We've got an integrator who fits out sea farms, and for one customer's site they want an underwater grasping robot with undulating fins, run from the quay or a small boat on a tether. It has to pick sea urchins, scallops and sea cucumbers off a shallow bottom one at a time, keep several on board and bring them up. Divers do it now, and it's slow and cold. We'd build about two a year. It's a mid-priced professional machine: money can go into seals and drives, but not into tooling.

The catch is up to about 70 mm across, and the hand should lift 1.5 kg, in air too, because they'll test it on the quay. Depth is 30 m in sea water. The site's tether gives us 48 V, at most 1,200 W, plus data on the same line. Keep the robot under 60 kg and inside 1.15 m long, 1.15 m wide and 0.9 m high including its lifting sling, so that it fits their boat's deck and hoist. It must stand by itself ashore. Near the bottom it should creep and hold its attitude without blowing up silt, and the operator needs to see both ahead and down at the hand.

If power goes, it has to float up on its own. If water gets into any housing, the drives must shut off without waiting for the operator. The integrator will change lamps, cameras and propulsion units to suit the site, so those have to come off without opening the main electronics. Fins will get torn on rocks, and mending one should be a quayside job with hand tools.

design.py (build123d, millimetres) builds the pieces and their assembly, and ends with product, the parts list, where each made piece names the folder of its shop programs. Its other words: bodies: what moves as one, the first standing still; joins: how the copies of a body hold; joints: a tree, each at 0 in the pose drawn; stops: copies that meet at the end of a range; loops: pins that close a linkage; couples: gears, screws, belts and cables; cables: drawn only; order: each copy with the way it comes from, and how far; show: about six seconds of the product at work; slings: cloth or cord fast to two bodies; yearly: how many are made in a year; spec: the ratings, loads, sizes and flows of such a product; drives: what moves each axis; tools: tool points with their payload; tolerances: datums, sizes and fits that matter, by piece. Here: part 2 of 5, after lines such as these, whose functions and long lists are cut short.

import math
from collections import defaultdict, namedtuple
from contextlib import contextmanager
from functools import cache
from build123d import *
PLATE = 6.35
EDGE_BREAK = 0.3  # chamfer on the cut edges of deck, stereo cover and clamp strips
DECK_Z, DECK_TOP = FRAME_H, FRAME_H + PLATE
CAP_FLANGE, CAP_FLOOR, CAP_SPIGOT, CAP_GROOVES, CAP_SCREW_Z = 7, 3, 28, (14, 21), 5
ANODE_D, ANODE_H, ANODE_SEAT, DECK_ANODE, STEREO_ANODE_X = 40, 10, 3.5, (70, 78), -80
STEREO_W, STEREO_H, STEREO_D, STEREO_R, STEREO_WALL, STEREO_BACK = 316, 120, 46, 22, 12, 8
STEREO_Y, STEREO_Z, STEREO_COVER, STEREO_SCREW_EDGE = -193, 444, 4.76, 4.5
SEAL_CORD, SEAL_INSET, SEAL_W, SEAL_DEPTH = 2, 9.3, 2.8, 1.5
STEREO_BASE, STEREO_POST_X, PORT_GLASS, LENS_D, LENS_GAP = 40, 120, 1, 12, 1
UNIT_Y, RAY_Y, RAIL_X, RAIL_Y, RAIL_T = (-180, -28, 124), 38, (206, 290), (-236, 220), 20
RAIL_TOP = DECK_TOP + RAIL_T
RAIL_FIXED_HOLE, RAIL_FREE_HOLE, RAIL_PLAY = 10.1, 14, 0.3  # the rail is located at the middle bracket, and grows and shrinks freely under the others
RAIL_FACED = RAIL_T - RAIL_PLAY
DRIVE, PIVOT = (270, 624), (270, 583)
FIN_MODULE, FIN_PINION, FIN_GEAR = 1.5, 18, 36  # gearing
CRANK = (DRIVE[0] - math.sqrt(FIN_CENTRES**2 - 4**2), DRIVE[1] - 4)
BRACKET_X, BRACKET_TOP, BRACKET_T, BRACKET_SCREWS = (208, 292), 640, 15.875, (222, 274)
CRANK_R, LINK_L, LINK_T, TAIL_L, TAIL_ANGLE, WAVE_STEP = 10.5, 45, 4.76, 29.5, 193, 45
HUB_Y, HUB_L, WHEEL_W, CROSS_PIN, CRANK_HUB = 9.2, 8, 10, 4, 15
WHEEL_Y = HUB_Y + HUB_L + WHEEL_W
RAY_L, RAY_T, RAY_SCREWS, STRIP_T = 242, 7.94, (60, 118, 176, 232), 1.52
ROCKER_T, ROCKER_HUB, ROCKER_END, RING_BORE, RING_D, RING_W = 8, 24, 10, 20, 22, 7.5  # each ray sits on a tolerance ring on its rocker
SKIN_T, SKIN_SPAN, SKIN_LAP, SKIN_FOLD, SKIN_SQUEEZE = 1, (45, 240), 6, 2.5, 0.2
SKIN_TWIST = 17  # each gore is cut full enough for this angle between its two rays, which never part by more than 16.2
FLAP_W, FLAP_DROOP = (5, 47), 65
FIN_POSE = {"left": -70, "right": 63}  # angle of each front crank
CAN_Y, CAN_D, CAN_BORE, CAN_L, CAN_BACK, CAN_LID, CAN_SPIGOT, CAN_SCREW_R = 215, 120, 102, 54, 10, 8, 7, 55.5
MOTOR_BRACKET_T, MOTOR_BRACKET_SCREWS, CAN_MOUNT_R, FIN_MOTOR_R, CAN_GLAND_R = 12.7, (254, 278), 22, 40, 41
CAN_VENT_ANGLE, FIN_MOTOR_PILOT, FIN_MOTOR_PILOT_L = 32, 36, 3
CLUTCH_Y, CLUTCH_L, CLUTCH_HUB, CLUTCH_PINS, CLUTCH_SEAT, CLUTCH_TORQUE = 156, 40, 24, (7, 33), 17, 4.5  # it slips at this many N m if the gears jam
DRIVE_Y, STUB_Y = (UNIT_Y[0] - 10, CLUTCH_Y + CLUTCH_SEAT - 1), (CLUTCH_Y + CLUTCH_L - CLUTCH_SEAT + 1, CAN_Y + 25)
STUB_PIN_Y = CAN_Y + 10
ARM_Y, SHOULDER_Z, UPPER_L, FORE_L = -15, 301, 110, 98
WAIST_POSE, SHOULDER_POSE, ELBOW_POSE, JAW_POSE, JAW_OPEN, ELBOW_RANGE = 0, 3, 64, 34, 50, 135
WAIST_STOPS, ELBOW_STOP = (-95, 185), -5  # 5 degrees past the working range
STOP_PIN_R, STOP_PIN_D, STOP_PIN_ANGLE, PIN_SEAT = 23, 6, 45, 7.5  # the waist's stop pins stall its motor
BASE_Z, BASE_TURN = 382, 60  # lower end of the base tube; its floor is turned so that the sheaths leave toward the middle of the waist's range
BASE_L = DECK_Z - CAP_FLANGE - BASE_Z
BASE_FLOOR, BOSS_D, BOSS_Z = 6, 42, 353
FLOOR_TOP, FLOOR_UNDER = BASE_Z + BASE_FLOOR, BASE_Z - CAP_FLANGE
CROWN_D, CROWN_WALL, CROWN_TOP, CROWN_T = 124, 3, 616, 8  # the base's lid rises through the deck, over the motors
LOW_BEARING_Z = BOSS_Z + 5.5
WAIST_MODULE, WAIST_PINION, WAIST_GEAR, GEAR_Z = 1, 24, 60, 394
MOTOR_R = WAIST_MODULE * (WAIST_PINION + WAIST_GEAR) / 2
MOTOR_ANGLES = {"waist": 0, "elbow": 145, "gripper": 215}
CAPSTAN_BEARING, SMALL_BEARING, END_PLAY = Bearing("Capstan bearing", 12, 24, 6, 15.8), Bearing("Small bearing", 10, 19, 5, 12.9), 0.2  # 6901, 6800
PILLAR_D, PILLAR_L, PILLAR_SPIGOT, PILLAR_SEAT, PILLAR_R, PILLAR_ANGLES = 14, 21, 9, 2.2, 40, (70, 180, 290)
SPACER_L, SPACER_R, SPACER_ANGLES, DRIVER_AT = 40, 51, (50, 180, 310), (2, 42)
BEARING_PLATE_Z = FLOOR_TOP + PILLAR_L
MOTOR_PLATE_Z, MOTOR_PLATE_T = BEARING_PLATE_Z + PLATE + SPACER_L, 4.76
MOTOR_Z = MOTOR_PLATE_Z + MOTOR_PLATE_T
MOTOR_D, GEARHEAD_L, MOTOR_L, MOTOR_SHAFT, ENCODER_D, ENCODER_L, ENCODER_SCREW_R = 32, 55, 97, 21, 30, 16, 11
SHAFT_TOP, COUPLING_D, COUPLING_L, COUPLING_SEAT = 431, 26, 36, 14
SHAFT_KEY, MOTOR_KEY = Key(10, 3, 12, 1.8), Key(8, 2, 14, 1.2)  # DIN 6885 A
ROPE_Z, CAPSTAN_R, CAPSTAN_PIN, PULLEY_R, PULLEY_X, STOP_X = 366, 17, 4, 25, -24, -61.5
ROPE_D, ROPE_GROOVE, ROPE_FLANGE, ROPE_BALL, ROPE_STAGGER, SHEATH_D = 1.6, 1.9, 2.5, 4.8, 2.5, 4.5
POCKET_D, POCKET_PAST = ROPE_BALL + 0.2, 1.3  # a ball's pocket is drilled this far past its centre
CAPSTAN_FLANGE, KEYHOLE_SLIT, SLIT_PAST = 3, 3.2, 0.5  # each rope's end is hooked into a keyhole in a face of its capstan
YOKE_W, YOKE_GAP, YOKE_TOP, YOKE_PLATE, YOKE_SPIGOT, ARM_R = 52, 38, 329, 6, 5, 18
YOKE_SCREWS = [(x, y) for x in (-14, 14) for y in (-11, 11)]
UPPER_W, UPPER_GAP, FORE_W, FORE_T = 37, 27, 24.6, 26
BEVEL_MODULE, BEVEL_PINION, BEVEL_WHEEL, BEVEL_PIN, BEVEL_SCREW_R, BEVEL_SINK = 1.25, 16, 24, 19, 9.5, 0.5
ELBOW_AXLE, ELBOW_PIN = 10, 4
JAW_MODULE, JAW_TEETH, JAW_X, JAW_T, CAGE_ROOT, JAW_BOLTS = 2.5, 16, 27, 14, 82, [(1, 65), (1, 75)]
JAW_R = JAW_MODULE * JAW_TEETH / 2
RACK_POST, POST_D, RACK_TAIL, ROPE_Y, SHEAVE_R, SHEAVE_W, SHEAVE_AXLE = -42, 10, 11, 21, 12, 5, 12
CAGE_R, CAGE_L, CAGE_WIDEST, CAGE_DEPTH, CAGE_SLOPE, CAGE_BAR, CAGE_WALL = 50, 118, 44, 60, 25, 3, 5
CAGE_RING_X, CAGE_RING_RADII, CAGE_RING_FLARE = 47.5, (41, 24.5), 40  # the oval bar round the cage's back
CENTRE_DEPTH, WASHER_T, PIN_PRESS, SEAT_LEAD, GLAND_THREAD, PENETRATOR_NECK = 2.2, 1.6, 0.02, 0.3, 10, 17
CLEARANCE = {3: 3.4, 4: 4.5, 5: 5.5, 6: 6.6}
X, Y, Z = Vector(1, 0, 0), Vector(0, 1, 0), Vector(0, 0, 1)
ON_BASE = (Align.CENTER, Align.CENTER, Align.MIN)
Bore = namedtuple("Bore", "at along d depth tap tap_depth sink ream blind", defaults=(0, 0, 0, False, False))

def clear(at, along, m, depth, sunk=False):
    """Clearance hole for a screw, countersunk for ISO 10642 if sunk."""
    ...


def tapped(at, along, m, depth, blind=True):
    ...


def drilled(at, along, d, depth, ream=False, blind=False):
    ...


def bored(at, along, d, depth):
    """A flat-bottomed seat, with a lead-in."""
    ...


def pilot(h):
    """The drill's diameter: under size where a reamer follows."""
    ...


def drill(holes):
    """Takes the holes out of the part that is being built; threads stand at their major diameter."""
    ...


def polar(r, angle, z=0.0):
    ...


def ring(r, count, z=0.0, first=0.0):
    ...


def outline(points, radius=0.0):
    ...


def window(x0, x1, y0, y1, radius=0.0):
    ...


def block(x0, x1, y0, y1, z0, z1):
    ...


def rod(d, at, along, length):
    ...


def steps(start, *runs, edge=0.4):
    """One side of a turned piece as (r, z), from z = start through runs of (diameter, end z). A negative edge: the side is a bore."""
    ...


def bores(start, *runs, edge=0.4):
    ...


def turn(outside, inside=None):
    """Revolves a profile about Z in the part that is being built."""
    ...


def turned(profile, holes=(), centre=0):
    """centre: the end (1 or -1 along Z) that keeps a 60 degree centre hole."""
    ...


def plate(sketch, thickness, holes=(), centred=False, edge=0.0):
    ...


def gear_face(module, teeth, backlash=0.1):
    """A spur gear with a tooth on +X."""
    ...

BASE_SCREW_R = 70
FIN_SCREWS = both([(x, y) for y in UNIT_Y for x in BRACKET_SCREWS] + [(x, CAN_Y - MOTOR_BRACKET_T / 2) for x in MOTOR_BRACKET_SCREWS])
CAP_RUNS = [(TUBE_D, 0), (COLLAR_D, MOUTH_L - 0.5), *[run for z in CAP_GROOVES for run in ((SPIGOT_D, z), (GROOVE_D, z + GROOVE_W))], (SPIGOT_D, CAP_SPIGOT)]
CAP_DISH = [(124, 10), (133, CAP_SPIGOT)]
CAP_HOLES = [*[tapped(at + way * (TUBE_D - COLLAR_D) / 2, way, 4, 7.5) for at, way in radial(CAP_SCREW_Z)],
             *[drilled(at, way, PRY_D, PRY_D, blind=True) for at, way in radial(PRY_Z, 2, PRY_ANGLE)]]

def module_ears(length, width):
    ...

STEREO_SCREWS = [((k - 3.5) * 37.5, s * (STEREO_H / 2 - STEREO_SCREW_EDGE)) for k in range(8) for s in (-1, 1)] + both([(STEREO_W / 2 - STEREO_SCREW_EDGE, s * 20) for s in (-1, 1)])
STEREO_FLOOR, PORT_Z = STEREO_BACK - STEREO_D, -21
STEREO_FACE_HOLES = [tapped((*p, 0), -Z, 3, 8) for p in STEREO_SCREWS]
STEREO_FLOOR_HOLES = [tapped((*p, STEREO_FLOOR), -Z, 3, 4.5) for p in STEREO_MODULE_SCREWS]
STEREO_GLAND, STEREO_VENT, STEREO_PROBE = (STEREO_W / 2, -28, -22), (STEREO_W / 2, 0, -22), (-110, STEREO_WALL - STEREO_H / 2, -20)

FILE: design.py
STEREO_SIDE_HOLES = [*[tapped((s * STEREO_BASE, -STEREO_H / 2, PORT_Z), Y, 20, STEREO_WALL, False) for s in (-1, 1)],
                     *[tapped((s * STEREO_POST_X, STEREO_H / 2, -STEREO_D / 2), -Y, 5, 8) for s in (-1, 1)],
                     *[tapped(p, -X, 10, STEREO_WALL, False) for p in (STEREO_GLAND, STEREO_VENT)], tapped((STEREO_ANODE_X, STEREO_H / 2, -STEREO_D / 2), -Y, 4, 6)]


def stereo_outline(inset=0):
    return window(inset - STEREO_W / 2, STEREO_W / 2 - inset, inset - STEREO_H / 2, STEREO_H / 2 - inset, STEREO_R - inset)


def stereo_groove():
    return (stereo_outline(SEAL_INSET - SEAL_W / 2) - stereo_outline(SEAL_INSET + SEAL_W / 2)).face()


def make_stereo_housing():
    """The cover seats on metal, and squeezes an O-ring in the groove inside the screws by a quarter."""
    with BuildPart() as piece:
        extrude(stereo_outline(), STEREO_D, dir=-Z)
        extrude(stereo_groove(), SEAL_DEPTH, dir=-Z, mode=Mode.SUBTRACT)
        extrude(stereo_outline(STEREO_WALL), -STEREO_FLOOR, dir=-Z, mode=Mode.SUBTRACT)
        drill(STEREO_FACE_HOLES + STEREO_FLOOR_HOLES + STEREO_SIDE_HOLES)
    return piece.part


STEREO_COVER_HOLES = [clear((*p, STEREO_COVER), -Z, 3, STEREO_COVER, True) for p in STEREO_SCREWS]


def make_stereo_cover():
    return plate(stereo_outline(), STEREO_COVER, STEREO_COVER_HOLES, edge=EDGE_BREAK)


def make_stereo_o_ring():
    """As it lies in its groove."""
    path = stereo_outline(SEAL_INSET).outer_wire()
    with BuildPart() as piece:
        with BuildSketch(Plane(path.position_at(0), z_dir=path.tangent_at(0))):
            Circle(SEAL_CORD / 2)
        sweep(path=path)
    return piece.part


STEREO_POST_L = DECK_Z - STEREO_Z - STEREO_H / 2
STEREO_POST_PROFILE = steps(0, (28, STEREO_POST_L)), bores(0, (5.5, STEREO_POST_L))


def make_stereo_post():
    return turned(STEREO_POST_PROFILE)


# ================================================================ fin drive
RAIL_HOLES = [drilled((x - sum(RAIL_X) / 2, y, RAIL_FACED / 2), -Z, RAIL_FIXED_HOLE if y == UNIT_Y[1] else RAIL_FREE_HOLE, RAIL_FACED) for x, y in FIN_SCREWS if x > 0]


def make_fin_rail():
    """Metal sleeves, which stand just proud of it, carry the brackets and the screws' load. The left one lies upside down."""
    return plate(window((RAIL_X[0] - RAIL_X[1]) / 2, (RAIL_X[1] - RAIL_X[0]) / 2, *RAIL_Y), RAIL_FACED, RAIL_HOLES, centred=True)


def from_drive(x, z):
    return x - DRIVE[0], z - DRIVE[1]


BRACKET_FOOT, PIVOT_D, PIVOT_GROOVE, CLIP_T = RAIL_TOP - DRIVE[1], 11.112, 9, 1.1
BRACKET_SEATS = [drilled((*from_drive(*p), BRACKET_T / 2), -Z, d, BRACKET_T, True) for p, d in ((DRIVE, 14), (CRANK, 12), (PIVOT, PIVOT_D + 0.03))]
BRACKET_HOLES = [*[tapped((x - DRIVE[0], BRACKET_FOOT, 0), Y, 5, 11) for x in BRACKET_SCREWS],
                 tapped((*from_drive(BRACKET_X[1], PIVOT[1]), 0), -X, 5, BRACKET_X[1] - PIVOT[0] - 4.5, False)]


def make_fin_bracket():
    """X outward, Y up, the drive shaft on Z."""
    (x0, top), (x1, _) = (from_drive(x, BRACKET_TOP) for x in BRACKET_X)
    with BuildSketch() as sketch:
        add(window(x0, x1, BRACKET_FOOT, top))
        fillet(sketch.vertices().group_by(Axis.Y)[-1], 10)
        add(window(x0 + 10, -14, BRACKET_FOOT + 19, -20, 7), mode=Mode.SUBTRACT)
    return plate(sketch.sketch, BRACKET_T, BRACKET_SEATS + BRACKET_HOLES, centred=True)


CAN_PILOT = 28
MOTOR_BRACKET_FACE_HOLES = [clear(p, -Z, 4, MOTOR_BRACKET_T) for p in ring(CAN_MOUNT_R, 6, MOTOR_BRACKET_T / 2)]
MOTOR_BRACKET_HOLES = [tapped((x - DRIVE[0], BRACKET_FOOT, 0), Y, 5, 11) for x in MOTOR_BRACKET_SCREWS]


def make_motor_bracket():
    with BuildSketch() as sketch:
        Circle(31)
        add(window(-31, 31, BRACKET_FOOT, 0))
        Circle(CAN_PILOT / 2, mode=Mode.SUBTRACT)
    return plate(sketch.sketch, MOTOR_BRACKET_T, MOTOR_BRACKET_FACE_HOLES + MOTOR_BRACKET_HOLES, centred=True)


LID_END = CAN_LID + CAN_SPIGOT
CAN_LID_PROFILE = (steps(-3, (CAN_PILOT - 0.06, 0), (CAN_D, CAN_LID), (CAN_BORE - 0.1, CAN_LID + 1.8), (CAN_BORE - 4, CAN_LID + 5.2), (CAN_BORE - 0.1, LID_END)),
                   bores(-3, (22, 2), (14, 5), (26, LID_END - FIN_MOTOR_PILOT_L), (FIN_MOTOR_PILOT, LID_END)))
CAN_LID_HOLES = [*[clear(p, Z, 3, CAN_LID, True) for p in ring(CAN_SCREW_R, 6, first=30)], *[tapped(p, Z, 4, 9) for p in ring(CAN_MOUNT_R, 6)],
                 *[tapped(p, -Z, 3, 8) for p in ring(FIN_MOTOR_R, 4, LID_END, 45)]]
CAN_PROFILE = steps(0, (CAN_D, CAN_L), edge=0.8), bores(0, (CAN_BORE, CAN_L - CAN_BACK), (0, CAN_L), edge=0.8)
CAN_HOLES = [*[tapped(p, Z, 3, 9) for p in ring(CAN_SCREW_R, 6, first=30)], *[tapped(polar(CAN_GLAND_R, a, CAN_L), -Z, 10, CAN_BACK, False) for a in (CAN_VENT_ANGLE, 0)]]


def make_can_lid():
    """Holds the shaft seal in front and the gear motor behind. The motor's spigot sits in an H7 bore, which runs within 0.05 of the seal's seat:
    with the fit's play the shaft lies at most 0.07 off the seal's axis, where the lip allows 0.1."""
    return turned(CAN_LID_PROFILE, CAN_LID_HOLES)


def make_motor_can():
    return turned(CAN_PROFILE, CAN_HOLES)


def cross_hole(d, z, angle=0.0, pin=3):
    """Reamed across a round of diameter d, tight for a dowel."""
    return drilled(polar(d / 2, angle, z), -polar(1, angle), pin - PIN_PRESS, d, True)


DRIVE_D, DRIVE_L, DRIVE_LEAD = 11.9, DRIVE_Y[1] - DRIVE_Y[0], 0.6
DRIVE_HOLES = [cross_hole(12, y - DRIVE_Y[0]) for y in [y + HUB_Y + CROSS_PIN for y in UNIT_Y] + [CLUTCH_Y + CLUTCH_PINS[0]]]
STUB_D, STUB_END, STUB_STEP = 11.96, 9.96, CLUTCH_Y + CLUTCH_L + 2
STUB_PROFILE = ([*steps(STUB_Y[0] - CAN_Y, (STUB_END, STUB_STEP - CAN_Y))[:2], (STUB_END / 2, STUB_STEP - CAN_Y), (STUB_D / 2, STUB_STEP + 4 - CAN_Y),
                 *steps(0, (STUB_D, STUB_Y[1] - CAN_Y))[2:]],)
STUB_HOLES = [cross_hole(10, CLUTCH_Y + CLUTCH_PINS[1] - CAN_Y), cross_hole(12, STUB_PIN_Y - CAN_Y)]


def make_drive_shaft():
    """It has 0.1 of play in its three bushes, and the coupling lets it lie off the motor's axis."""
    return turned((steps(0, (DRIVE_D, DRIVE_L), edge=DRIVE_LEAD),), DRIVE_HOLES)


def make_stub_shaft():
    """From the fin motor out through its seal. The lip clears the thin end with its pin hole, and rides up a cone onto the polished track."""
    return turned(STUB_PROFILE, STUB_HOLES, centre=-1)


def wheel_profile(hub, rim, bore):
    return steps(0, (hub, HUB_L), (rim, HUB_L + WHEEL_W), edge=0.3), bores(0, (bore, HUB_L + WHEEL_W))


def toothed(profile, module, teeth, z0, z1, holes=()):
    """A turned blank with teeth hobbed between z0 and z1."""
    gaps = Face(Wire.make_circle(module * (teeth / 2 + 2))) - gear_face(module, teeth)
    with BuildPart() as piece:
        turn(*profile)
        extrude(Pos(0, 0, z0) * gaps, z1 - z0, dir=Z, mode=Mode.SUBTRACT)
        if holes:
            drill(holes)
    return piece.part


def tip_d(module, teeth):
    return module * (teeth + 2)


FIN_PINION_PROFILE, FIN_PINION_HOLES = wheel_profile(22, tip_d(FIN_MODULE, FIN_PINION), 12), [cross_hole(22, CROSS_PIN)]
CRANK_GEAR_PROFILE, CRANK_DISC_PROFILE = wheel_profile(CRANK_HUB, tip_d(FIN_MODULE, FIN_GEAR), 10), wheel_profile(CRANK_HUB, 44, 10)
CRANK_HOLES = [cross_hole(CRANK_HUB, CROSS_PIN, 90), tapped((CRANK_R, 0, HUB_L + WHEEL_W), -Z, 5, WHEEL_W, False)]
CRANK_GEAR_HOLES, CRANK_DISC_HOLES = (CRANK_HOLES + [drilled(p, -Z, d, WHEEL_W) for p in ring(r, 6, HUB_L + WHEEL_W)[1:]] for r, d in ((15.5, 12), (14, 10)))


def make_fin_pinion():
    return toothed(FIN_PINION_PROFILE, FIN_MODULE, FIN_PINION, HUB_L, HUB_L + WHEEL_W, FIN_PINION_HOLES)


def make_crank_gear():
    """Stainless, against a bronze pinion: no aluminium runs in the wet gearing. Five holes lighten it."""
    return toothed(CRANK_GEAR_PROFILE, FIN_MODULE, FIN_GEAR, HUB_L, HUB_L + WHEEL_W, CRANK_GEAR_HOLES)


def make_crank_disc():
    return turned(CRANK_DISC_PROFILE, CRANK_DISC_HOLES)


CRANKSHAFT_PROFILE = (steps(0.7 - WHEEL_Y, (9.96, WHEEL_Y - 0.7)),)
CRANKSHAFT_HOLES = [cross_hole(10, HUB_Y + CROSS_PIN, 90), cross_hole(10, -HUB_Y - CROSS_PIN, 90 - WAVE_STEP)]


def make_crankshaft():
    """Its two pin holes set the phase between a bracket's two rays."""
    return turned(CRANKSHAFT_PROFILE, CRANKSHAFT_HOLES, centre=1)


LINK_HOLES = [drilled((0, 0, LINK_T / 2), -Z, 6, LINK_T, True), drilled((LINK_L, 0, LINK_T / 2), -Z, 6.1, LINK_T)]


def make_link():
    with BuildSketch() as sketch:
        with Locations((LINK_L / 2, 0)):
            SlotCenterToCenter(LINK_L, 13)
    return plate(sketch.sketch, LINK_T, LINK_HOLES, centred=True)


RAY_OUT = RAY_Y + RAY_T / 2
CLIP_Y, CLIP_OUT = RAY_OUT + 1.2, RAY_OUT + 1.25 + CLIP_T
PIVOT_PIN_PROFILE = (steps(-CLIP_OUT - 2.5, (PIVOT_D, -CLIP_OUT), (PIVOT_GROOVE, -CLIP_Y), (PIVOT_D, CLIP_Y), (PIVOT_GROOVE, CLIP_OUT), (PIVOT_D, CLIP_OUT + 2.5), edge=0.2),)
BUSH_SEAT, BUSH_BORE, RAY_HUB, RAY_POINTER = 15, 11.3, 15, 20
ROCKER_Y = WHEEL_Y - 0.5 - ROCKER_T
ROCKER_L = RAY_OUT - ROCKER_Y
RAY_BUSH_PROFILE = (steps(BRACKET_T / 2 + 0.2, (BUSH_SEAT + 4, ROCKER_Y), (BUSH_SEAT + 0.08, RAY_OUT)),
                    [(BUSH_BORE / 2, BRACKET_T / 2 + 0.2), (BUSH_BORE / 2, RAY_OUT - 0.4), (BUSH_BORE / 2 + 0.4, RAY_OUT)])


def make_pivot_pin():
    return turned(PIVOT_PIN_PROFILE)


def make_ray_bush():
    """Its bore closes to 11.2 where it is pressed into the rocker, which a shoulder and a washer then shut in."""
    return turned(RAY_BUSH_PROFILE)


ROCKER_HOLES = [drilled((0, 0, ROCKER_L), -Z, BUSH_SEAT, ROCKER_L, True), drilled((TAIL_L, 0, ROCKER_T), -Z, 6 - PIN_PRESS, ROCKER_T, True)]


def rocker_arm():
    lean = math.degrees(math.acos((ROCKER_HUB - ROCKER_END) / 2 / TAIL_L))
    flank = [tuple(polar(ROCKER_HUB / 2, lean))[:2], tuple(polar(ROCKER_END / 2, lean) + X * TAIL_L)[:2]]
    with BuildSketch() as sketch:
        with BuildLine():
            for s in (-1, 1):
                Line(*[(x, s * y) for x, y in flank])
            for (x, y), apex in zip(flank, (-ROCKER_HUB / 2, TAIL_L + ROCKER_END / 2)):
                ThreePointArc((x, y), (apex, 0), (x, -y))
        make_face()
    return sketch.face()


def make_rocker():
    """The link rocks its arm, and its journal turns the ray through the tolerance ring"""
    with BuildPart() as piece:
        extrude(rocker_arm(), ROCKER_T, dir=Z)
        Cylinder(ROCKER_HUB / 2, ROCKER_L - RAY_T, align=ON_BASE)
        Cylinder(RING_BORE / 2, ROCKER_L, align=ON_BASE)
        chamfer(piece.edges().group_by(Axis.Z)[-1], SEAT_LEAD)
        drill(ROCKER_HOLES)
    return piece.part


RAY_TOP, RAY_DEPTH = -SKIN_T / 2, (12, 6)
RAY_HOLES = [drilled((0, 0, RAY_T / 2), -Z, RING_D, RAY_T, True), *[tapped((r, RAY_TOP, 0), -Y, 3, RAY_DEPTH[0], False) for r in RAY_SCREWS]]


def make_fin_ray():
    """Blade and hub; the membrane lies in the plane of the pivot. Swimming takes up to 2.5 N m, and the blade yields at 29.
    A ray that strikes something slips on its ring at 8 to 14 N m, wherever the crank stands; the pivot pin then bears 90 MPa.
    It is turned back by hand until its pointer lies over the rocker's arm."""
    with BuildSketch() as sketch:
        Circle(RAY_HUB)
        with Locations(polar(RAY_POINTER / 2, TAIL_ANGLE)):
            SlotOverall(RAY_POINTER, 4, rotation=TAIL_ANGLE)
        add(outline([(0, RAY_TOP), (RAY_L, RAY_TOP), (RAY_L, RAY_TOP - RAY_DEPTH[1]), (0, RAY_TOP - RAY_DEPTH[0])]))
        for way, radius in ((1, 4), (-1, 2)):
            fillet([v for v in sketch.vertices() if abs(math.hypot(v.X, v.Y) - RAY_HUB) < 0.01 and v.X * way > 0], radius)
        fillet(sketch.vertices().group_by(Axis.X)[-1], 1.5)
    return plate(sketch.sketch, RAY_T, RAY_HOLES, centred=True)


def strip_outline():
    return window(SKIN_SPAN[0], RAY_L - 1, -4, 4, 2)


def make_clamp_strip():
    """Its rim is chamfered on both faces, for hands and the membrane."""
    return plate(strip_outline(), STRIP_T, [clear((r, 0, STRIP_T), -Z, 3, STRIP_T) for r in RAY_SCREWS], edge=EDGE_BREAK)


SIDES = {"left": -1, "right": 1}
RAY_STATIONS = [y + s * RAY_Y for y in UNIT_Y for s in (-1, 1)]


def crank_angle(side, k):
    """Of crank k, from +x toward +z."""
    return FIN_POSE[side] - WAVE_STEP * k


def linkage(side, k):
    """Crank pin and tail pin of ray k as (outward, up), and the ray's angle above level."""
    pin = Vector(CRANK) + polar(CRANK_R, 90 + SIDES[side] * (crank_angle(side, k) - 90))
    reach = pin - Vector(PIVOT)
    tail = math.degrees(math.atan2(reach.Y, reach.X) + math.acos((reach.length**2 + TAIL_L**2 - LINK_L**2) / (2 * reach.length * TAIL_L)))
    return pin, Vector(PIVOT) + polar(TAIL_L, tail), tail - TAIL_ANGLE


def gore_panels(side, k):
    """All gores are cut alike: a land on each ray, and between them a sector whose apex lies on the pivot line, so that no twist stretches it.
    The sector sags in three panels, the more the less its rays are twisted. X runs out from the apex along ray k, Z is up from it.
    Gives the panels as (corners on their middle plane, normal), from ray k to the next, and the screw holes of both lands."""
    way, (root, tip), free = SIDES[side], SKIN_SPAN, RAY_Y - SKIN_LAP - 3
    twist, length = linkage(side, k + 1)[2] - linkage(side, k)[2], math.hypot(tip, free)
    land = lambda end, r, y: Vector(r, end * way * y, 0).rotate(Axis.Y, -twist * (end > 0))
    sector, chord = (2 * math.asin(math.hypot(free, tip * math.sin(math.radians(a) / 2)) / length) for a in (SKIN_TWIST, twist))
    first, last = (land(end, tip, free) / length for end in (-1, 1))
    middle, across = (last + first).normalized(), (last - first).normalized()
    sag = math.acos((math.cos(sector / 3) - math.sin(chord / 2) * math.sin(sector / 6)) / (math.cos(chord / 2) * math.cos(sector / 6)))
    low = middle * math.cos(sag) - middle.cross(across) * way * math.sin(sag)
    folds = [first, *(low * math.cos(sector / 6) + across * end * math.sin(sector / 6) for end in (-1, 1)), last]
    normals = [Z, *(a.cross(b).normalized() * way for a, b in zip(folds, folds[1:])), Z.rotate(Axis.Y, -twist)]

    def edge(j, after):
        """Root and tip of the line where fold j meets the panel before it (after = 0) or after it (1)."""
        setback = (SKIN_FOLD + SKIN_T / 2) * math.tan(math.radians(normals[j].get_angle(normals[j + 1])) / 2)
        return [folds[j] * length * r / tip + normals[j + after].cross(folds[j]) * way * (2 * after - 1) * setback for r in SKIN_SPAN]

    laps = [[land(end, r, RAY_Y + SKIN_LAP) for r in SKIN_SPAN] for end in (-1, 1)]
    edges = [laps[0], *(edge(j, after) for j in range(len(folds)) for after in (0, 1)), laps[1]]
    if k == len(RAY_STATIONS) - 2:  # the last gore runs on past its ray, as the fin's free, drooping edge
        up, aft, droop = normals[-1], Y * way, math.radians(FLAP_DROOP)
        normals.append(up * math.cos(droop) + aft * math.sin(droop))
        start = [p + (normals[-1] - up) * (SKIN_FOLD + SKIN_T / 2) for p in laps[1]]
        edges += [start, [p + (aft * math.cos(droop) - up * math.sin(droop)) * w for p, w in zip(start, FLAP_W)]]
    return [(a + b[::-1], normal) for a, b, normal in zip(edges[::2], edges[1::2], normals)], [[land(end, r, RAY_Y) for r in RAY_SCREWS] for end in (-1, 1)]


def make_gore(side, k):
    """The membrane is cut in gores that lap under the clamp strips, so that a torn one is changed alone"""
    panels, holes = gore_panels(side, k)
    with BuildPart() as piece:
        solids = [Solid.extrude(Face(Wire.make_polygon([p - n * SKIN_T / 2 for p in corners])), n * SKIN_T) for corners, n in panels]
        for ((*_, tip, root), normal), (corners, turned_to) in zip(panels, panels[1:]):
            centre = root + normal * math.copysign(SKIN_FOLD + SKIN_T / 2, normal.dot(corners[2] - root))
            edge = Face(Wire.make_polygon([root - normal * SKIN_T / 2, tip - normal * SKIN_T / 2, tip + normal * SKIN_T / 2, root + normal * SKIN_T / 2]))
            solids.append(Solid.revolve(edge, normal.get_angle(turned_to), Axis(centre, normal.cross(turned_to))))
        add(solids)
        drill([clear(p + n * SKIN_T, -n, 3, 2 * SKIN_T) for row, (_, n) in zip(holes, panels[::4]) for p in row])
    return piece.part


# ================================================================ arm base; heights are from the end of its tube
# Each motor only turns its shaft, through a keyed Oldham coupling. The waist pinion and both capstan shafts run in a ball bearing in the floor
# and one in the bearing plate, which three spigoted pillars locate; in both pieces all seats are bored in one set-up.
MOTORS = {name: polar(MOTOR_R, angle) for name, angle in MOTOR_ANGLES.items()}
SPACERS, PILLARS = [polar(SPACER_R, a) for a in SPACER_ANGLES], [polar(PILLAR_R, a) for a in PILLAR_ANGLES]
ROPE_MOTORS = ("elbow", "gripper")
LOW_BEARINGS = {m: CAPSTAN_BEARING if m in ROPE_MOTORS else SMALL_BEARING for m in MOTORS}
BASE_FLOOR_PROFILE = (steps(BOSS_Z - BASE_Z, (BOSS_D, -CAP_FLANGE), *CAP_RUNS),
                      bores(BOSS_Z - BASE_Z, (31.99, LOW_BEARING_Z + 7 - BASE_Z), (29, BASE_FLOOR - 7), (31.99, BASE_FLOOR), *CAP_DISH))
PIN_TOUCH, FLOOR_T = 2 * math.degrees(math.asin(STOP_PIN_D / 2 / STOP_PIN_R)), FLOOR_TOP - FLOOR_UNDER
FLOOR_PINS = [drilled(polar(STOP_PIN_R, STOP_PIN_ANGLE + a + math.copysign(PIN_TOUCH, a) - BASE_TURN, BASE_FLOOR), -Z, STOP_PIN_D - PIN_PRESS, PIN_SEAT, True, True) for a in WAIST_STOPS]
BASE_VENT, BASE_PROBE = polar(48, 100, -CAP_FLANGE), polar(55, -90)
FLOOR_SEATS = [*[bored(MOTORS[m] + Z * BASE_FLOOR, -Z, b.d - 0.01, b.width) for m, b in LOW_BEARINGS.items()], *[bored(p + Z * BASE_FLOOR, -Z, PILLAR_SPIGOT, PILLAR_SEAT) for p in PILLARS]]
FLOOR_RELIEFS = [*[drilled(MOTORS[m] + Z * BASE_FLOOR, -Z, b.bore + 6, b.width + 0.7) for m, b in LOW_BEARINGS.items()],
                 *[drilled(MOTORS[m] + Z * BASE_FLOOR, -Z, CAPSTAN_BEARING.bore + 2, FLOOR_T) for m in ROPE_MOTORS]]
FLOOR_SEAL_SEATS = [bored(MOTORS[m] - Z * CAP_FLANGE, Z, 22, 5) for m in ROPE_MOTORS]
BASE_FLOOR_HOLES = [*CAP_HOLES, *FLOOR_PINS, tapped(BASE_VENT, Z, 10, FLOOR_T, False), *[tapped(p + Z * (BASE_FLOOR - PILLAR_SEAT), -Z, 4, 6.5) for p in PILLARS],
                    *[tapped((STOP_X, MOTORS[m].Y, -CAP_FLANGE), Z, 5, 10.5) for m in ROPE_MOTORS]]
BASE_GLAND, CROWN_END = (0, 36), BASE_Z + BASE_L - CROWN_TOP
BASE_LID_PROFILE = steps(CROWN_END, (CROWN_D, -CAP_FLANGE), *CAP_RUNS), bores(CROWN_END, (0, CROWN_END + CROWN_T), (CROWN_D - 2 * CROWN_WALL, CAP_FLOOR), *CAP_DISH)
BASE_LID_HOLES = [*CAP_HOLES, *[tapped(p, Z, 5, 7) for p in ring(BASE_SCREW_R, 6, -CAP_FLANGE, 30)], tapped((BASE_GLAND[0], -BASE_GLAND[1], CROWN_END), Z, 10, CROWN_T, False)]


def make_base_floor():
    """Carries the waist bearings and stop pins, the lower bearings of pinion and capstan shafts, and three shaft seals, the capstans' two with a shoulder behind each."""
    return turned(BASE_FLOOR_PROFILE, BASE_FLOOR_HOLES + FLOOR_SEATS + FLOOR_RELIEFS + FLOOR_SEAL_SEATS)


def make_base_lid():
    return turned(BASE_LID_PROFILE, BASE_LID_HOLES)


PILLAR_END = PILLAR_SEAT - 0.2
PILLAR_PROFILE = (steps(-PILLAR_END, (PILLAR_SPIGOT - 0.02, 0), (PILLAR_D, PILLAR_L), (PILLAR_SPIGOT - 0.02, PILLAR_L + PILLAR_END), edge=SEAT_LEAD),
                  bores(-PILLAR_END, (CLEARANCE[4], PILLAR_L + PILLAR_END), edge=SEAT_LEAD))


def make_pillar():
    return turned(PILLAR_PROFILE)


BEARING_PLATE_SEATS = [*[bored(p + Z * PLATE, -Z, SMALL_BEARING.d - 0.01, SMALL_BEARING.width) for p in MOTORS.values()], *[bored(p + Z * PLATE, -Z, PILLAR_SPIGOT, PILLAR_SEAT) for p in PILLARS]]
BEARING_PLATE_HOLES = [*[drilled(p + Z * PLATE, -Z, SMALL_BEARING.bore + 6, PLATE) for p in MOTORS.values()], *[clear(p + Z * PLATE, -Z, 4, PLATE) for p in PILLARS],
                       *[tapped(p + Z * PLATE, -Z, 4, PLATE, False) for p in SPACERS]]
CUP_D, CUP_BORE, CUP_FLANGE, CUP_FLANGE_T, CUP_SCREW_R = 39, 35, 52, 5, 23


def make_bearing_plate():
    """It is fitted with its seats downward."""
    with BuildSketch() as sketch:
        Circle(SPACER_R + 5)
        Circle(CUP_FLANGE / 2 + 2, mode=Mode.SUBTRACT)
    return plate(sketch.sketch, PLATE, BEARING_PLATE_SEATS + BEARING_PLATE_HOLES)


def motor_screws(at=Vector()):
    return [at + p for p in ring(13, 4, first=45)]


DRIVER_SIZE = (30, 18, 70)
DRIVERS = [Vector(DRIVER_AT[0], s * DRIVER_AT[1]) for s in (-1, 1)]
DRIVER_SCREWS = [p + ear for p in DRIVERS for ear in module_ears(*DRIVER_SIZE[:2])]
MOTOR_PLATE_HOLES = [*[clear(p, Z, 3, MOTOR_PLATE_T, True) for m in MOTORS.values() for p in motor_screws(m)],
                     *[drilled(m, Z, 16, MOTOR_PLATE_T, True) for m in MOTORS.values()], *[clear(p, Z, 4, MOTOR_PLATE_T) for p in SPACERS],
                     *[tapped(p, Z, 3, MOTOR_PLATE_T, False) for p in DRIVER_SCREWS]]

def make_motor_plate():
    with BuildSketch() as sketch:
        Circle(MOTOR_R + MOTOR_D / 2 + 2)
        Circle(CUP_D / 2 + 4, mode=Mode.SUBTRACT)
    return plate(sketch.sketch, MOTOR_PLATE_T, MOTOR_PLATE_HOLES)


def key_outline(key):
    """On the floor of its seat, which faces +X, 1 mm from the end of a shaft that hangs from z = 0."""
    with BuildSketch() as sketch:
        SlotOverall(key.length, key.w)
    return Plane((key.shaft / 2 - key.sunk, 0, -1 - key.length / 2), x_dir=Z, z_dir=X) * sketch.face()


def keyed(shaft):
    with BuildPart() as piece:
        add(shaft)
        extrude(key_outline(SHAFT_KEY), SHAFT_KEY.w, dir=X, mode=Mode.SUBTRACT)
    return piece.part


def driven_shaft(start, *runs):
    """A shaft that hangs from z = 0 and ends there in a coupling's seat. Its runs are given by their heights over the robot's feet;
    a short cone leads from a slip fit up to a bearing's seat."""
    side = steps(start - SHAFT_TOP, *[(d, z - SHAFT_TOP) for d, z in runs], (SHAFT_KEY.shaft - 0.02, 0), edge=SEAT_LEAD)
    return ([(r, z + 0.5 * (0 < abs(r - before[0]) < 0.05)) for before, (r, z) in zip(side[:1] + side, side)],)


COLLAR = SMALL_BEARING.ring - 0.4
UPPER_JOURNAL = (COLLAR, BEARING_PLATE_Z - END_PLAY), (SMALL_BEARING.bore, BEARING_PLATE_Z + SMALL_BEARING.width + 0.5)


# The waist shaft's origin lies on the yoke's top.
WAIST_END, WAIST_FLANGE = GEAR_Z + 1 - YOKE_TOP, 7
WAIST_SHAFT_PROFILE = (steps(-YOKE_SPIGOT, (23.96, 0), (44, WAIST_FLANGE), (22, LOW_BEARING_Z - YOKE_TOP), (20, WAIST_END)),
                       bores(-YOKE_SPIGOT, (14, 10 - YOKE_SPIGOT), (10, WAIST_END), edge=0.3))
WAIST_BOLT_R, WAIST_DOWEL_ANGLES = 7.5, (0, 90, 180)  # three dowels carry the wheel's torque and let it on one way only
WAIST_SHAFT_HOLES = [*[clear((*p, WAIST_FLANGE), -Z, 4, WAIST_FLANGE) for p in YOKE_SCREWS], *[tapped(p, -Z, 3, 8) for p in ring(WAIST_BOLT_R, 4, WAIST_END, 45)],
                     *[drilled(polar(WAIST_BOLT_R, a, WAIST_END), -Z, 3 - PIN_PRESS, 7, True, True) for a in WAIST_DOWEL_ANGLES]]
GEAR_TOP = GEAR_Z + WHEEL_W
WAIST_WHEEL_PROFILE = (steps(FLOOR_TOP - GEAR_Z, (23.8, 0), (tip_d(WAIST_MODULE, WAIST_GEAR), WHEEL_W), edge=0.3), bores(FLOOR_TOP - GEAR_Z, (20.03, 1), (9.5, WHEEL_W), edge=0.3))
WAIST_WHEEL_HOLES = [*[clear(p, -Z, 3, WHEEL_W - 1) for p in ring(WAIST_BOLT_R, 4, WHEEL_W, 45)], *[tapped(p, -Z, 3, WHEEL_W, False) for p in ring(CUP_SCREW_R, 4, WHEEL_W)],
                     *[drilled(polar(WAIST_BOLT_R, a, WHEEL_W), -Z, 3.03, WHEEL_W - 1, True) for a in WAIST_DOWEL_ANGLES],
                     drilled(polar(STOP_PIN_R, STOP_PIN_ANGLE, WHEEL_W), -Z, STOP_PIN_D - PIN_PRESS, WHEEL_W, True)]
WAIST_PINION_PROFILE = driven_shaft(FLOOR_TOP - SMALL_BEARING.width, (SMALL_BEARING.bore, FLOOR_TOP), (COLLAR, GEAR_Z), (tip_d(WAIST_MODULE, WAIST_PINION), GEAR_TOP), *UPPER_JOURNAL)
WAIST_PINION_TEETH = GEAR_Z - SHAFT_TOP, GEAR_TOP - SHAFT_TOP


def make_waist_shaft():
    """Hollow, for the shoulder's shaft. Its lower bush lies outside the seal, close to the bevel pinion, and takes that pinion's thrust.
    Stainless, and polished where the waist seal runs."""
    return turned(WAIST_SHAFT_PROFILE, WAIST_SHAFT_HOLES)


BEARING_SPACER_L = FLOOR_TOP - LOW_BEARING_Z - 14
BEARING_SPACER_PROFILE = steps(0, (23.8, BEARING_SPACER_L), edge=0.2), [(10.05, 0), (10.05, BEARING_SPACER_L)]


def make_bearing_spacer():
    return turned(BEARING_SPACER_PROFILE)


def make_waist_wheel():
    return toothed(WAIST_WHEEL_PROFILE, WAIST_MODULE, WAIST_GEAR, 0, WHEEL_W, WAIST_WHEEL_HOLES)


def make_waist_pinion():
    """Pinion and shaft in one, with a bearing each side of the teeth."""
    return keyed(toothed(WAIST_PINION_PROFILE, WAIST_MODULE, WAIST_PINION, *WAIST_PINION_TEETH))


CUP_H = MOTOR_Z - GEAR_TOP
MOTOR_CUP_PROFILE = steps(0, (CUP_FLANGE, CUP_FLANGE_T), (CUP_D, CUP_H)), bores(0, (CUP_BORE, CUP_H - MOTOR_PLATE_T), (16, CUP_H))
MOTOR_CUP_HOLES = [*[clear(p, -Z, 3, CUP_FLANGE_T) for p in ring(CUP_SCREW_R, 4, CUP_FLANGE_T)],
                   *[clear(p, Z, 3, MOTOR_PLATE_T, True) for p in motor_screws(Z * (CUP_H - MOTOR_PLATE_T))],
                   drilled(polar(CUP_D / 2, -45, SHAFT_TOP + COUPLING_L - 1.5 * COUPLING_SEAT - GEAR_TOP), -polar(1, -45), 12, 6)]


def make_motor_cup():
    """Stands on the waist wheel and carries the shoulder's motor round with it. The window lets a key at the coupling's upper clamp screw."""
    return turned(MOTOR_CUP_PROFILE, MOTOR_CUP_HOLES)


def eased_hole(d, z, angle, pin):
    """A pin hole that must pass a seal: both mouths are countersunk and polished, and a thin sleeve covers them on the way in."""
    hole = cross_hole(d, z, angle, pin)
    return [Bore(polar(d / 2, angle + 180, z), -hole.along, pilot(hole), 1, sink=pin + 1.2), hole._replace(sink=pin + 1.2)]


def ball_pocket(r, angle, z):
    """A ball swaged on the rope lies in it, and bears on the walls of the narrower groove."""
    return drilled(polar(r + ROPE_FLANGE, angle, z), -polar(1, angle), POCKET_D, ROPE_FLANGE + POCKET_PAST, blind=True)


CAPSTAN_D, CAPSTAN_SPAN, CAPSTAN_PIN_Z = 2 * (CAPSTAN_R + CAPSTAN_FLANGE), (-11.5, 7.5), -7
NECK_D, NECK_Z = 9, (YOKE_TOP + WAIST_END + END_PLAY - SHAFT_TOP, GEAR_TOP + 4 - SHAFT_TOP)  # between the heads of the waist wheel's screws
SHOULDER_SHAFT_PROFILE = ([*steps(SHOULDER_Z + 11 - SHAFT_TOP, (7.96, NECK_Z[0]), (NECK_D, NECK_Z[1]), edge=0.5)[:4],
                           *steps(NECK_Z[1], (SHAFT_KEY.shaft - 0.02, 0), edge=(SHAFT_KEY.shaft - 0.02 - NECK_D) / 2)],)
SHOULDER_SHAFT_HOLES = eased_hole(8, SHOULDER_Z + BEVEL_PIN - SHAFT_TOP, -90, 3)
SHOULDER_SHAFT_TEMPER = "strain-hardened, ASTM A276 condition B"
CAPSTAN_SHAFT_PROFILE = driven_shaft(ROPE_Z + CAPSTAN_SPAN[0], (CAPSTAN_BEARING.bore - 0.04, FLOOR_TOP - CAPSTAN_BEARING.width - 0.5), (CAPSTAN_BEARING.bore, FLOOR_TOP),
                                     (CAPSTAN_BEARING.ring - 0.8, FLOOR_TOP + 3), *UPPER_JOURNAL)
CAPSTAN_SHAFT_HOLES = eased_hole(CAPSTAN_BEARING.bore, ROPE_Z + CAPSTAN_PIN_Z - SHAFT_TOP, 90, CAPSTAN_PIN)
CAPSTAN_BALLS = [(CAPSTAN_R, 90 + 90 * s, s * ROPE_STAGGER) for s in (-1, 1)]
CAPSTAN_GROOVES = [run for *_, z in CAPSTAN_BALLS for run in ((CAPSTAN_D, z - ROPE_GROOVE / 2), (2 * CAPSTAN_R - ROPE_D, z + ROPE_GROOVE / 2))]
CAPSTAN_PROFILE = steps(CAPSTAN_SPAN[0], *CAPSTAN_GROOVES, (CAPSTAN_D, CAPSTAN_SPAN[1]), edge=0.2), bores(CAPSTAN_SPAN[0], (CAPSTAN_BEARING.bore, CAPSTAN_SPAN[1]))
CAPSTAN_HOLES = [cross_hole(CAPSTAN_D, CAPSTAN_PIN_Z, 90, CAPSTAN_PIN)]
CAPSTAN_POCKETS = [drilled(polar(r, angle, face), Z * math.copysign(1, z - face), POCKET_D, abs(z - face) + POCKET_PAST, blind=True)
                   for (r, angle, z), face in zip(CAPSTAN_BALLS, CAPSTAN_SPAN)]


def make_shoulder_shaft():
    """The teeth and the sea push it up, against the waist shaft's lower bush; at rest its step lies on the upper one."""
    return keyed(turned(SHOULDER_SHAFT_PROFILE, SHOULDER_SHAFT_HOLES, centre=-1))


def make_capstan_shaft():
    """Its collars lie between the two bearings. At the driver's limit the ropes pull 690 N with their pretension:
    90 MPa at the seal, 1.25 kN on the lower bearing (static rating 1.46) and 0.55 kN on the upper (0.84)."""
    return keyed(turned(CAPSTAN_SHAFT_PROFILE, CAPSTAN_SHAFT_HOLES, centre=-1))


def make_capstan():
    """Each rope has a groove of its own, and ends in a swaged ball half a turn round it. The ball goes in from the nearer face, with its rope
    standing out through the slit; once the rope is swung into the groove, the ball stays in, however slack the rope."""
    with BuildPart() as piece:
        turn(*CAPSTAN_PROFILE)
        drill(CAPSTAN_HOLES + CAPSTAN_POCKETS)
        for h in CAPSTAN_POCKETS:
            with BuildSketch(Plane(h.at, x_dir=(h.at.X, h.at.Y, 0), z_dir=h.along)):
                Rectangle(2 * CAPSTAN_FLANGE, KEYHOLE_SLIT, align=(Align.MIN, Align.CENTER))
            extrude(amount=h.depth + SLIT_PAST, mode=Mode.SUBTRACT)
    return piece.part


STOP_W, STOP_H, STOP_L = 12.7, 15.875, 94
STOP_ROPES = [(MOTORS[m].Y + s * CAPSTAN_R, ROPE_Z + s * ROPE_STAGGER) for m in ROPE_MOTORS for s in (-1, 1)]
STOP_HOLES = [*[clear((0, MOTORS[m].Y, -STOP_H / 2), Z, 5, STOP_H) for m in ROPE_MOTORS],
              *[tapped((-STOP_W / 2, y, z - FLOOR_UNDER + STOP_H / 2), X, 5, STOP_W, False) for y, z in STOP_ROPES]]


def make_sheath_stop():
    return plate(window(-STOP_W / 2, STOP_W / 2, -STOP_L / 2, STOP_L / 2), STOP_H, STOP_HOLES, centred=True)


# ================================================================ arm links: each hangs along -Z from its axis, which is X
YOKE_H = YOKE_TOP - SHOULDER_Z
YOKE_TOP_HOLES = [drilled((0, 0, YOKE_H), -Z, 24, YOKE_PLATE, True), *[tapped((*p, YOKE_H), -Z, 4, YOKE_PLATE, False) for p in YOKE_SCREWS]]
CHEEK = (YOKE_W - YOKE_GAP) / 2
YOKE_SIDE_HOLES = [drilled((-YOKE_W / 2, 0, 0), X, 8, CHEEK, True), tapped((YOKE_GAP / 2, 0, 0), X, 6, CHEEK, False)]


def yoke_side():
    with BuildSketch() as sketch:
        Circle(ARM_R)
        add(window(-ARM_R, ARM_R, 0, YOKE_H))
    return Plane.YZ * sketch.face()


def make_yoke():
    with BuildPart() as piece:
        extrude(yoke_side(), YOKE_W / 2, both=True)
        add(block(-YOKE_GAP / 2, YOKE_GAP / 2, -30, 30, -30, YOKE_H - YOKE_PLATE), mode=Mode.SUBTRACT)
        drill(YOKE_TOP_HOLES + YOKE_SIDE_HOLES)
    return piece.part


BEVEL_SCREWS, BEVEL_DOWELS = ([Vector(UPPER_W / 2 - BEVEL_SINK, p.X, p.Y) for p in ring(BEVEL_SCREW_R, 3, first=a)] for a in (90, 30))
SHEATH_LUG, LUG_W, LUG_H, HEEL_SEAT = -UPPER_L + 49, 10.5, 14, 20


def make_upper_arm():
    """A hollow nylon link, forked at both ends: round the bevel gears above and the forearm below."""
    w, gap = UPPER_W / 2, UPPER_GAP / 2
    with BuildPart() as piece:
        with BuildSketch(Plane.YZ):
            with Locations((0, -UPPER_L / 2)):
                SlotCenterToCenter(UPPER_L, 2 * ARM_R, rotation=90)
        extrude(amount=w, both=True)
        chamfer(piece.edges().group_by(Axis.X)[0] + piece.edges().group_by(Axis.X)[-1], 1.5)
        lower_fork = [(-30, -UPPER_L + 46), (-14, -UPPER_L + 42), (4, -UPPER_L + HEEL_SEAT), (30, -UPPER_L + HEEL_SEAT), (30, -150), (-30, -150)]
        extrude([Plane.YZ * window(-30, 30, -19, 30), Plane.YZ * outline(lower_fork)], gap, both=True, mode=Mode.SUBTRACT)
        add(block(-gap, gap, 3.5 - ARM_R, ARM_R - 3.5, -UPPER_L, 0), mode=Mode.SUBTRACT)
        extrude(Plane.XZ.offset(10) * window(-9, 9, -46, -33, 2), 10, dir=-Y, mode=Mode.SUBTRACT)  # greasing window
        extrude(Plane.YZ.offset(-w) * window(-9, 9, SHEATH_LUG + 5, -26, 3), 2, dir=X, mode=Mode.SUBTRACT)
        with BuildSketch(Plane.XY.offset(SHEATH_LUG)):
            with Locations((PULLEY_X, 0)):
                SlotCenterToCenter(2 * PULLEY_R, LUG_W, rotation=90)
            add(window(PULLEY_X, 2 - w, -ARM_R, ARM_R))
        extrude(amount=-LUG_H)
        drill([drilled((-w, 0, 0), X, 10.1, UPPER_W), drilled((-w, 0, -UPPER_L), X, ELBOW_AXLE + 2.1, UPPER_W),
               *[drilled(p + X * BEVEL_SINK, -X, 3.1, w - gap) for p in BEVEL_DOWELS],
               *[clear(p, -X, 3, w - gap, True) for p in BEVEL_SCREWS], *[drilled((PULLEY_X, s * PULLEY_R, SHEATH_LUG), -Z, 4, LUG_H) for s in (-1, 1)]])
    return piece.part


ELBOW_MIDDLE = (ELBOW_STOP + ELBOW_RANGE) / 2
ELBOW_BALL = (PULLEY_R, ELBOW_MIDDLE - 90, PULLEY_X)
PULLEY_D, PULLEY_W = 2 * (PULLEY_R + ROPE_FLANGE), 8
ELBOW_PULLEY_PROFILE = (steps(PULLEY_X - PULLEY_W / 2, (PULLEY_D, PULLEY_X - ROPE_GROOVE / 2), (2 * PULLEY_R - ROPE_D, PULLEY_X + ROPE_GROOVE / 2), (PULLEY_D, PULLEY_X + PULLEY_W / 2),
                              (ELBOW_AXLE - 0.04, UPPER_W / 2 + 1), edge=0.3),)
ELBOW_PULLEY_HOLES = [cross_hole(ELBOW_AXLE, 0, pin=ELBOW_PIN), ball_pocket(*ELBOW_BALL), *[drilled(p, Z, 11, PULLEY_W) for p in ring(15, 6, PULLEY_X - PULLEY_W / 2, ELBOW_BALL[1] + 30)]]


def make_elbow_pulley():
    """Pulley and axle in one, pinned to the forearm. One rope goes round it, with a swaged ball at its middle. Six holes lighten it."""
    return turned(ELBOW_PULLEY_PROFILE, ELBOW_PULLEY_HOLES, centre=1)


RACK_TRAVEL = JAW_R * math.radians(JAW_OPEN)
FORE_LUG, ROPE_X = -32, {-1: -SHEAVE_R, 1: 0}  # the opening rope, and the closing rope in line with the rack
SHEAVE_AT, SHEAVE_TOP = (-SHEAVE_R, -FORE_L + 4), ROPE_Y + SHEAVE_W / 2 + 0.3
# The pin is pressed into the axle; where the printed hole comes out tight, the nylon yields to it.
FOREARM_BORES = [drilled((0, FORE_T, 0), -Y, ELBOW_PIN + 0.1, 1.5 * FORE_T), drilled((-FORE_W / 2, 0, 0), X, ELBOW_AXLE + 0.2, FORE_W)]


def make_forearm():
    """A tongue that widens into the palm, which guides the rack between the jaw levers. Its heel meets the upper arm's rear wall just past straight."""
    w, t, slot = FORE_W / 2, FORE_T / 2, JAW_T / 2 + 0.25
    half = [(w, 0), (w, -42), (JAW_X + 5, -FORE_L + 24), (JAW_X + 10, -FORE_L + 4), (JAW_X + 8, -FORE_L - 11), (JAW_X - 6, -FORE_L - 16)]
    heel = [(8, HEEL_SEAT), (ARM_R - 1, HEEL_SEAT), (ARM_R - 1, 4), (10, -12), (0, 0)]
    post, eye = -FORE_L - RACK_POST, RACK_TAIL + 0.3
    with BuildPart() as piece:
        extrude(Plane.XZ * outline(half + [(-x, z) for x, z in half[::-1]]), t, both=True)
        fillet([e for e in piece.edges().filter_by(Axis.Y) if e.center().Z < -1], 6)
        add(rod(FORE_T, (-w, 0, 0), X, FORE_W))
        extrude(Plane.YZ * Rot(0, 0, ELBOW_STOP) * outline(heel), w, both=True)
        add([block(-50, 50, -slot, slot, -FORE_L - 20, -FORE_L + JAW_R + JAW_MODULE + 1), block(-eye, eye, -slot, slot, -FORE_L, post),
             rod(2 * eye, (0, -slot, post), Y, 2 * slot)], mode=Mode.SUBTRACT)
        with BuildSketch(Plane.XZ):
            with Locations((0, post - RACK_TRAVEL / 2)):
                SlotCenterToCenter(RACK_TRAVEL + 0.6, POST_D + 0.6, rotation=90)
        extrude(amount=-t, mode=Mode.SUBTRACT)
        add(block(ROPE_X[-1] - 5.5, ROPE_X[1] + 5.5, t, ROPE_Y + 6, FORE_LUG - LUG_H, FORE_LUG))
        add([rod(d, (SHEAVE_AT[0], t, SHEAVE_AT[1]), Y, top - t) for d, top in ((16, SHEAVE_TOP - SHEAVE_W - 0.6), (SHEAVE_AXLE, SHEAVE_TOP))])
        add([rod(16, (s * JAW_X, -t, -FORE_L), -Y, 3) for s in (-1, 1)])
        extrude(Plane.XZ.offset(t) * window(-7, 7, -FORE_L + 28, -20, 3), 2, dir=Y, mode=Mode.SUBTRACT)
        drill([*FOREARM_BORES, *[drilled((s * JAW_X, t, -FORE_L), -Y, 5.1, FORE_T + 3) for s in (-1, 1)], *[drilled((x, ROPE_Y, FORE_LUG), -Z, 4, LUG_H) for x in ROPE_X.values()],
               drilled((SHEAVE_AT[0], SHEAVE_TOP, SHEAVE_AT[1]), -Y, 3.3, SHEAVE_TOP), drilled((0, -t, post), Y, 4, t)])  # the last drains, and lets a drift at the post
    return piece.part


SHEAVE_BORE = SHEAVE_AXLE + 0.3
SHEAVE_PROFILE = (steps(-SHEAVE_W / 2, (2 * SHEAVE_R + 3, -1), (2 * SHEAVE_R - ROPE_D, 1), (2 * SHEAVE_R + 3, SHEAVE_W / 2), edge=0.3),
                  [(SHEAVE_BORE / 2, -SHEAVE_W / 2), (SHEAVE_BORE / 2, SHEAVE_W / 2 - 0.3), (SHEAVE_BORE / 2 + 0.3, SHEAVE_W / 2)])
ROPE_POST_PROFILE = (steps(-JAW_T / 2, (POST_D, ROPE_Y + 4)),)
POST_BALL = (POST_D + math.sqrt(ROPE_BALL**2 - ROPE_GROOVE**2)) / 2
ROPE_POST_HOLES = [drilled((0, POST_D / 2, ROPE_Y), -Y, ROPE_GROOVE, POST_D)]


def make_sheave():
    """Turns the opening rope back to the rack"""
    return turned(SHEAVE_PROFILE)


def make_rope_post():
    """Stands in the rack; one rope passes through its head, with a ball swaged on each side"""
    return turned(ROPE_POST_PROFILE, ROPE_POST_HOLES)


def make_rack():
    """Teeth on both sides; Y runs toward the cages, and is 0 between the jaw pivots when they are shut."""
    line, pitch, lean = JAW_X - JAW_R, math.pi * JAW_MODULE, math.tan(math.radians(20))
    root, tip, half = line - 1.25 * JAW_MODULE, line + 0.9 * JAW_MODULE, pitch / 4 - 0.1
    side = [(RACK_TAIL - 2, RACK_POST + 6), (root, RACK_POST + 16)]
    for y in [(k + 0.5) * pitch for k in range(-3, 2)]:
        side += [(root, y - half - (line - root) * lean), (tip, y - half + (tip - line) * lean), (tip, y + half - (tip - line) * lean), (root, y + half + (line - root) * lean)]
    side.append((root, 17))
    with BuildPart() as piece:
        extrude(outline(side + [(-x, y) for x, y in side[::-1]]), JAW_T / 2, dir=Z, both=True)
        add(rod(2 * RACK_TAIL, (0, RACK_POST, -JAW_T / 2), Z, JAW_T))
        extrude(Pos(0, 0, -FORE_T / 2) * window(-11, 11, 17, 27, 3), FORE_T / 2 + JAW_T / 2, dir=Z)
        drill([drilled((0, RACK_POST, JAW_T / 2), -Z, POST_D + 0.1, JAW_T)])
    return piece.part


def make_jaw_lever():
    """A sector of five teeth with its cranked arm; X outward, Y toward the cage."""
    x, tooth = JAW_BOLTS[0][0], 360 / JAW_TEETH
    arm = [(4, -8), (19, 5), (19, 42), (x + 6, 58), (x + 6, CAGE_ROOT - 1), (x - 6, CAGE_ROOT - 1), (x - 6, 55), (8, 37), (8, 15), (-4, 7)]
    sector = [(0, 0), *[tuple(polar(2 * JAW_R, 180 + k * tooth))[:2] for k in (-1.5, 1, 3.5)]]
    with BuildPart() as piece:
        extrude(gear_face(JAW_MODULE, JAW_TEETH, 0.2) & outline(sector), JAW_T / 2, dir=Z, both=True)
        Cylinder(10, JAW_T)
        extrude(outline(arm, 2), JAW_T / 2, dir=Z, both=True)
        drill([drilled((0, 0, JAW_T / 2), -Z, 5.25, JAW_T), *[clear((*p, JAW_T / 2), -Z, 3, JAW_T) for p in JAW_BOLTS]])
    return piece.part


CAGE_AT = (0.3 - JAW_X, CAGE_ROOT)
CAGE_FORK = JAW_T / 2 + 3


def cage_radius(y):
    return CAGE_R * math.sqrt(1 - ((y - CAGE_WIDEST) / (CAGE_L - CAGE_WIDEST)) ** 2)


def cage_body(wall=0.0):
    """Half an egg. Every section has a round back, and flanks that slope down to the rim, so that the catch rolls out of an open cage."""
    lean, past = math.radians(CAGE_SLOPE), 4 + wall
    rim, deep = CAGE_R - wall / math.cos(lean), CAGE_DEPTH - wall
    back = deep - (deep - rim * math.cos(lean)) / (1 - math.sin(lean))
    half = [(-past, rim + past * math.tan(lean)), (deep - back + back * math.sin(lean), back * math.cos(lean))]
    sections = []
    for angle in map(math.radians, range(-42, 85, 18)):
        y, size = CAGE_WIDEST + (CAGE_L - CAGE_WIDEST - wall) * math.sin(angle), math.cos(angle)
        a, b, c, d, e = (Vector(x * size, y, z * size) for x, z in [*half, (deep, 0), *((x, -z) for x, z in half[::-1])])
        sections.append(Wire([Edge.make_line(a, b), Edge.make_three_point_arc(b, c, d), Edge.make_line(d, e), Edge.make_line(e, a)]))
    return Solid.make_loft(sections)


def cage_cone(out):
    """A flank of the oval bar, this far outside the bar's middle. It stands nearly square to the skin, so the bar keeps its thickness to both edges."""
    flare = math.radians(CAGE_RING_FLARE)
    radii = lambda rise: [r + out / math.cos(flare) + rise * math.tan(flare) for r in CAGE_RING_RADII]
    return Solid.make_loft([Wire.make_ellipse(*radii(rise), Plane((CAGE_RING_X + rise, CAGE_WIDEST, 0), x_dir=-Y, z_dir=X)) for rise in (-2 * CAGE_BAR, 2 * CAGE_BAR)])


def make_cage():
    """A lattice on a solid root wall, open toward -X, with teeth on its rim that pass outside the other cage's."""
    b, fork_x = CAGE_BAR, JAW_BOLTS[0][0] - CAGE_AT[0]
    bars = [block(x, x + b, 0, 130, -60, 60) for x in (0, 16, 32)] + [block(0, 70, y, y + b, -60, 60) for y in (22, 45, 68, 91)]
    bars += [cage_cone(b / 2) - cage_cone(-b / 2), block(0, 70, 0, 130, -b / 2, b / 2), block(0, 70, 0, CAGE_WALL, -60, 60)]
    gusset = extrude(outline([(fork_x - 12, CAGE_WALL), (70, CAGE_WALL), (70, 40)]), b / 2, both=True)
    with BuildPart() as piece:
        add(cage_body() - cage_body(b).cut(bars[-1].moved(Pos(-20, 0, 0)), bars[-1], gusset))
        add(bars[0].fuse(*bars[1:]), mode=Mode.INTERSECT)
        for y, way in ((20, 1), (68, 1), (44, -1), (90, -1)):
            r = cage_radius(y + (-2 if y > CAGE_WIDEST else 2))
            add([block(0.4, 3, y - 2, y + 2, *sorted((way * (r - 4), way * (r + 3)))), rod(4.6, (3.2, y, way * (r + 3)), -X, 13)])
        add([block(fork_x - 8, fork_x + 8, -23, 1, *sorted((s * (JAW_T / 2 + 0.1), s * CAGE_FORK))) for s in (-1, 1)])
        drill([clear((fork_x, y - CAGE_ROOT, CAGE_FORK), -Z, 3, 2 * CAGE_FORK) for x, y in JAW_BOLTS])
    return piece.part


# ================================================================ bought parts, modelled simply
def make_screw(standard):
    kind, size = standard.split()
    d, length = (float(v) for v in size.lstrip("M").split("x"))
    head, high, key = {"ISO4762": ({3: 5.5, 4: 7, 5: 8.5, 6: 10}.get(d), d, {3: 2.5, 4: 3, 5: 4, 6: 5}.get(d)), "ISO7380": (1.9 * d, 0.55 * d, 0.64 * d),
                       "ISO10642": (2.24 * d, 0, 0.64 * d), "ISO4026": (d, 0, d / 2), "TAPPING": (8, 3.4, 3)}[kind]
    top = {"ISO10642": [(d / 2, -0.62 * d), (head / 2, 0)], "ISO4026": [(d / 2, 0)], "ISO4762": [(d / 2, 0), (head / 2, 0), (head / 2, 0.9 * d), (0.45 * head, d)]}
    side = top.get(kind, [(d / 2, 0), (head / 2, 0), (head / 2, 0.15 * high), (0.4 * head, 0.65 * high), (0.22 * head, high)])
    with BuildPart() as piece:
        turn([(0.39 * d, -length), (d / 2, 0.12 * d - length), *side])
        with BuildSketch(Plane.XY.offset(high)):
            RegularPolygon(key / 2, 6, major_radius=False)
        extrude(amount=-0.45 * d, mode=Mode.SUBTRACT)
    return piece.part


def make_lock_nut(m):
    across, hexagon, high = {3: (5.5, 2.4, 4), 4: (7, 3.2, 5), 5: (8, 4.7, 6.2)}[m]
    with BuildPart() as piece:
        with BuildSketch():
            RegularPolygon(across / 2, 6, major_radius=False)
        extrude(amount=hexagon)
        Cylinder(0.46 * across, high, align=ON_BASE)
        Cylinder(m / 2, high, align=ON_BASE, mode=Mode.SUBTRACT)
    return piece.part


def make_thin_nut(m):
    across, high = {5: (8, 2.7), 10: (16, 5)}[m]
    with BuildPart() as piece:
        with BuildSketch():
            RegularPolygon(across / 2, 6, major_radius=False)
            Circle(m / 2, mode=Mode.SUBTRACT)
        extrude(amount=high)
    return piece.part
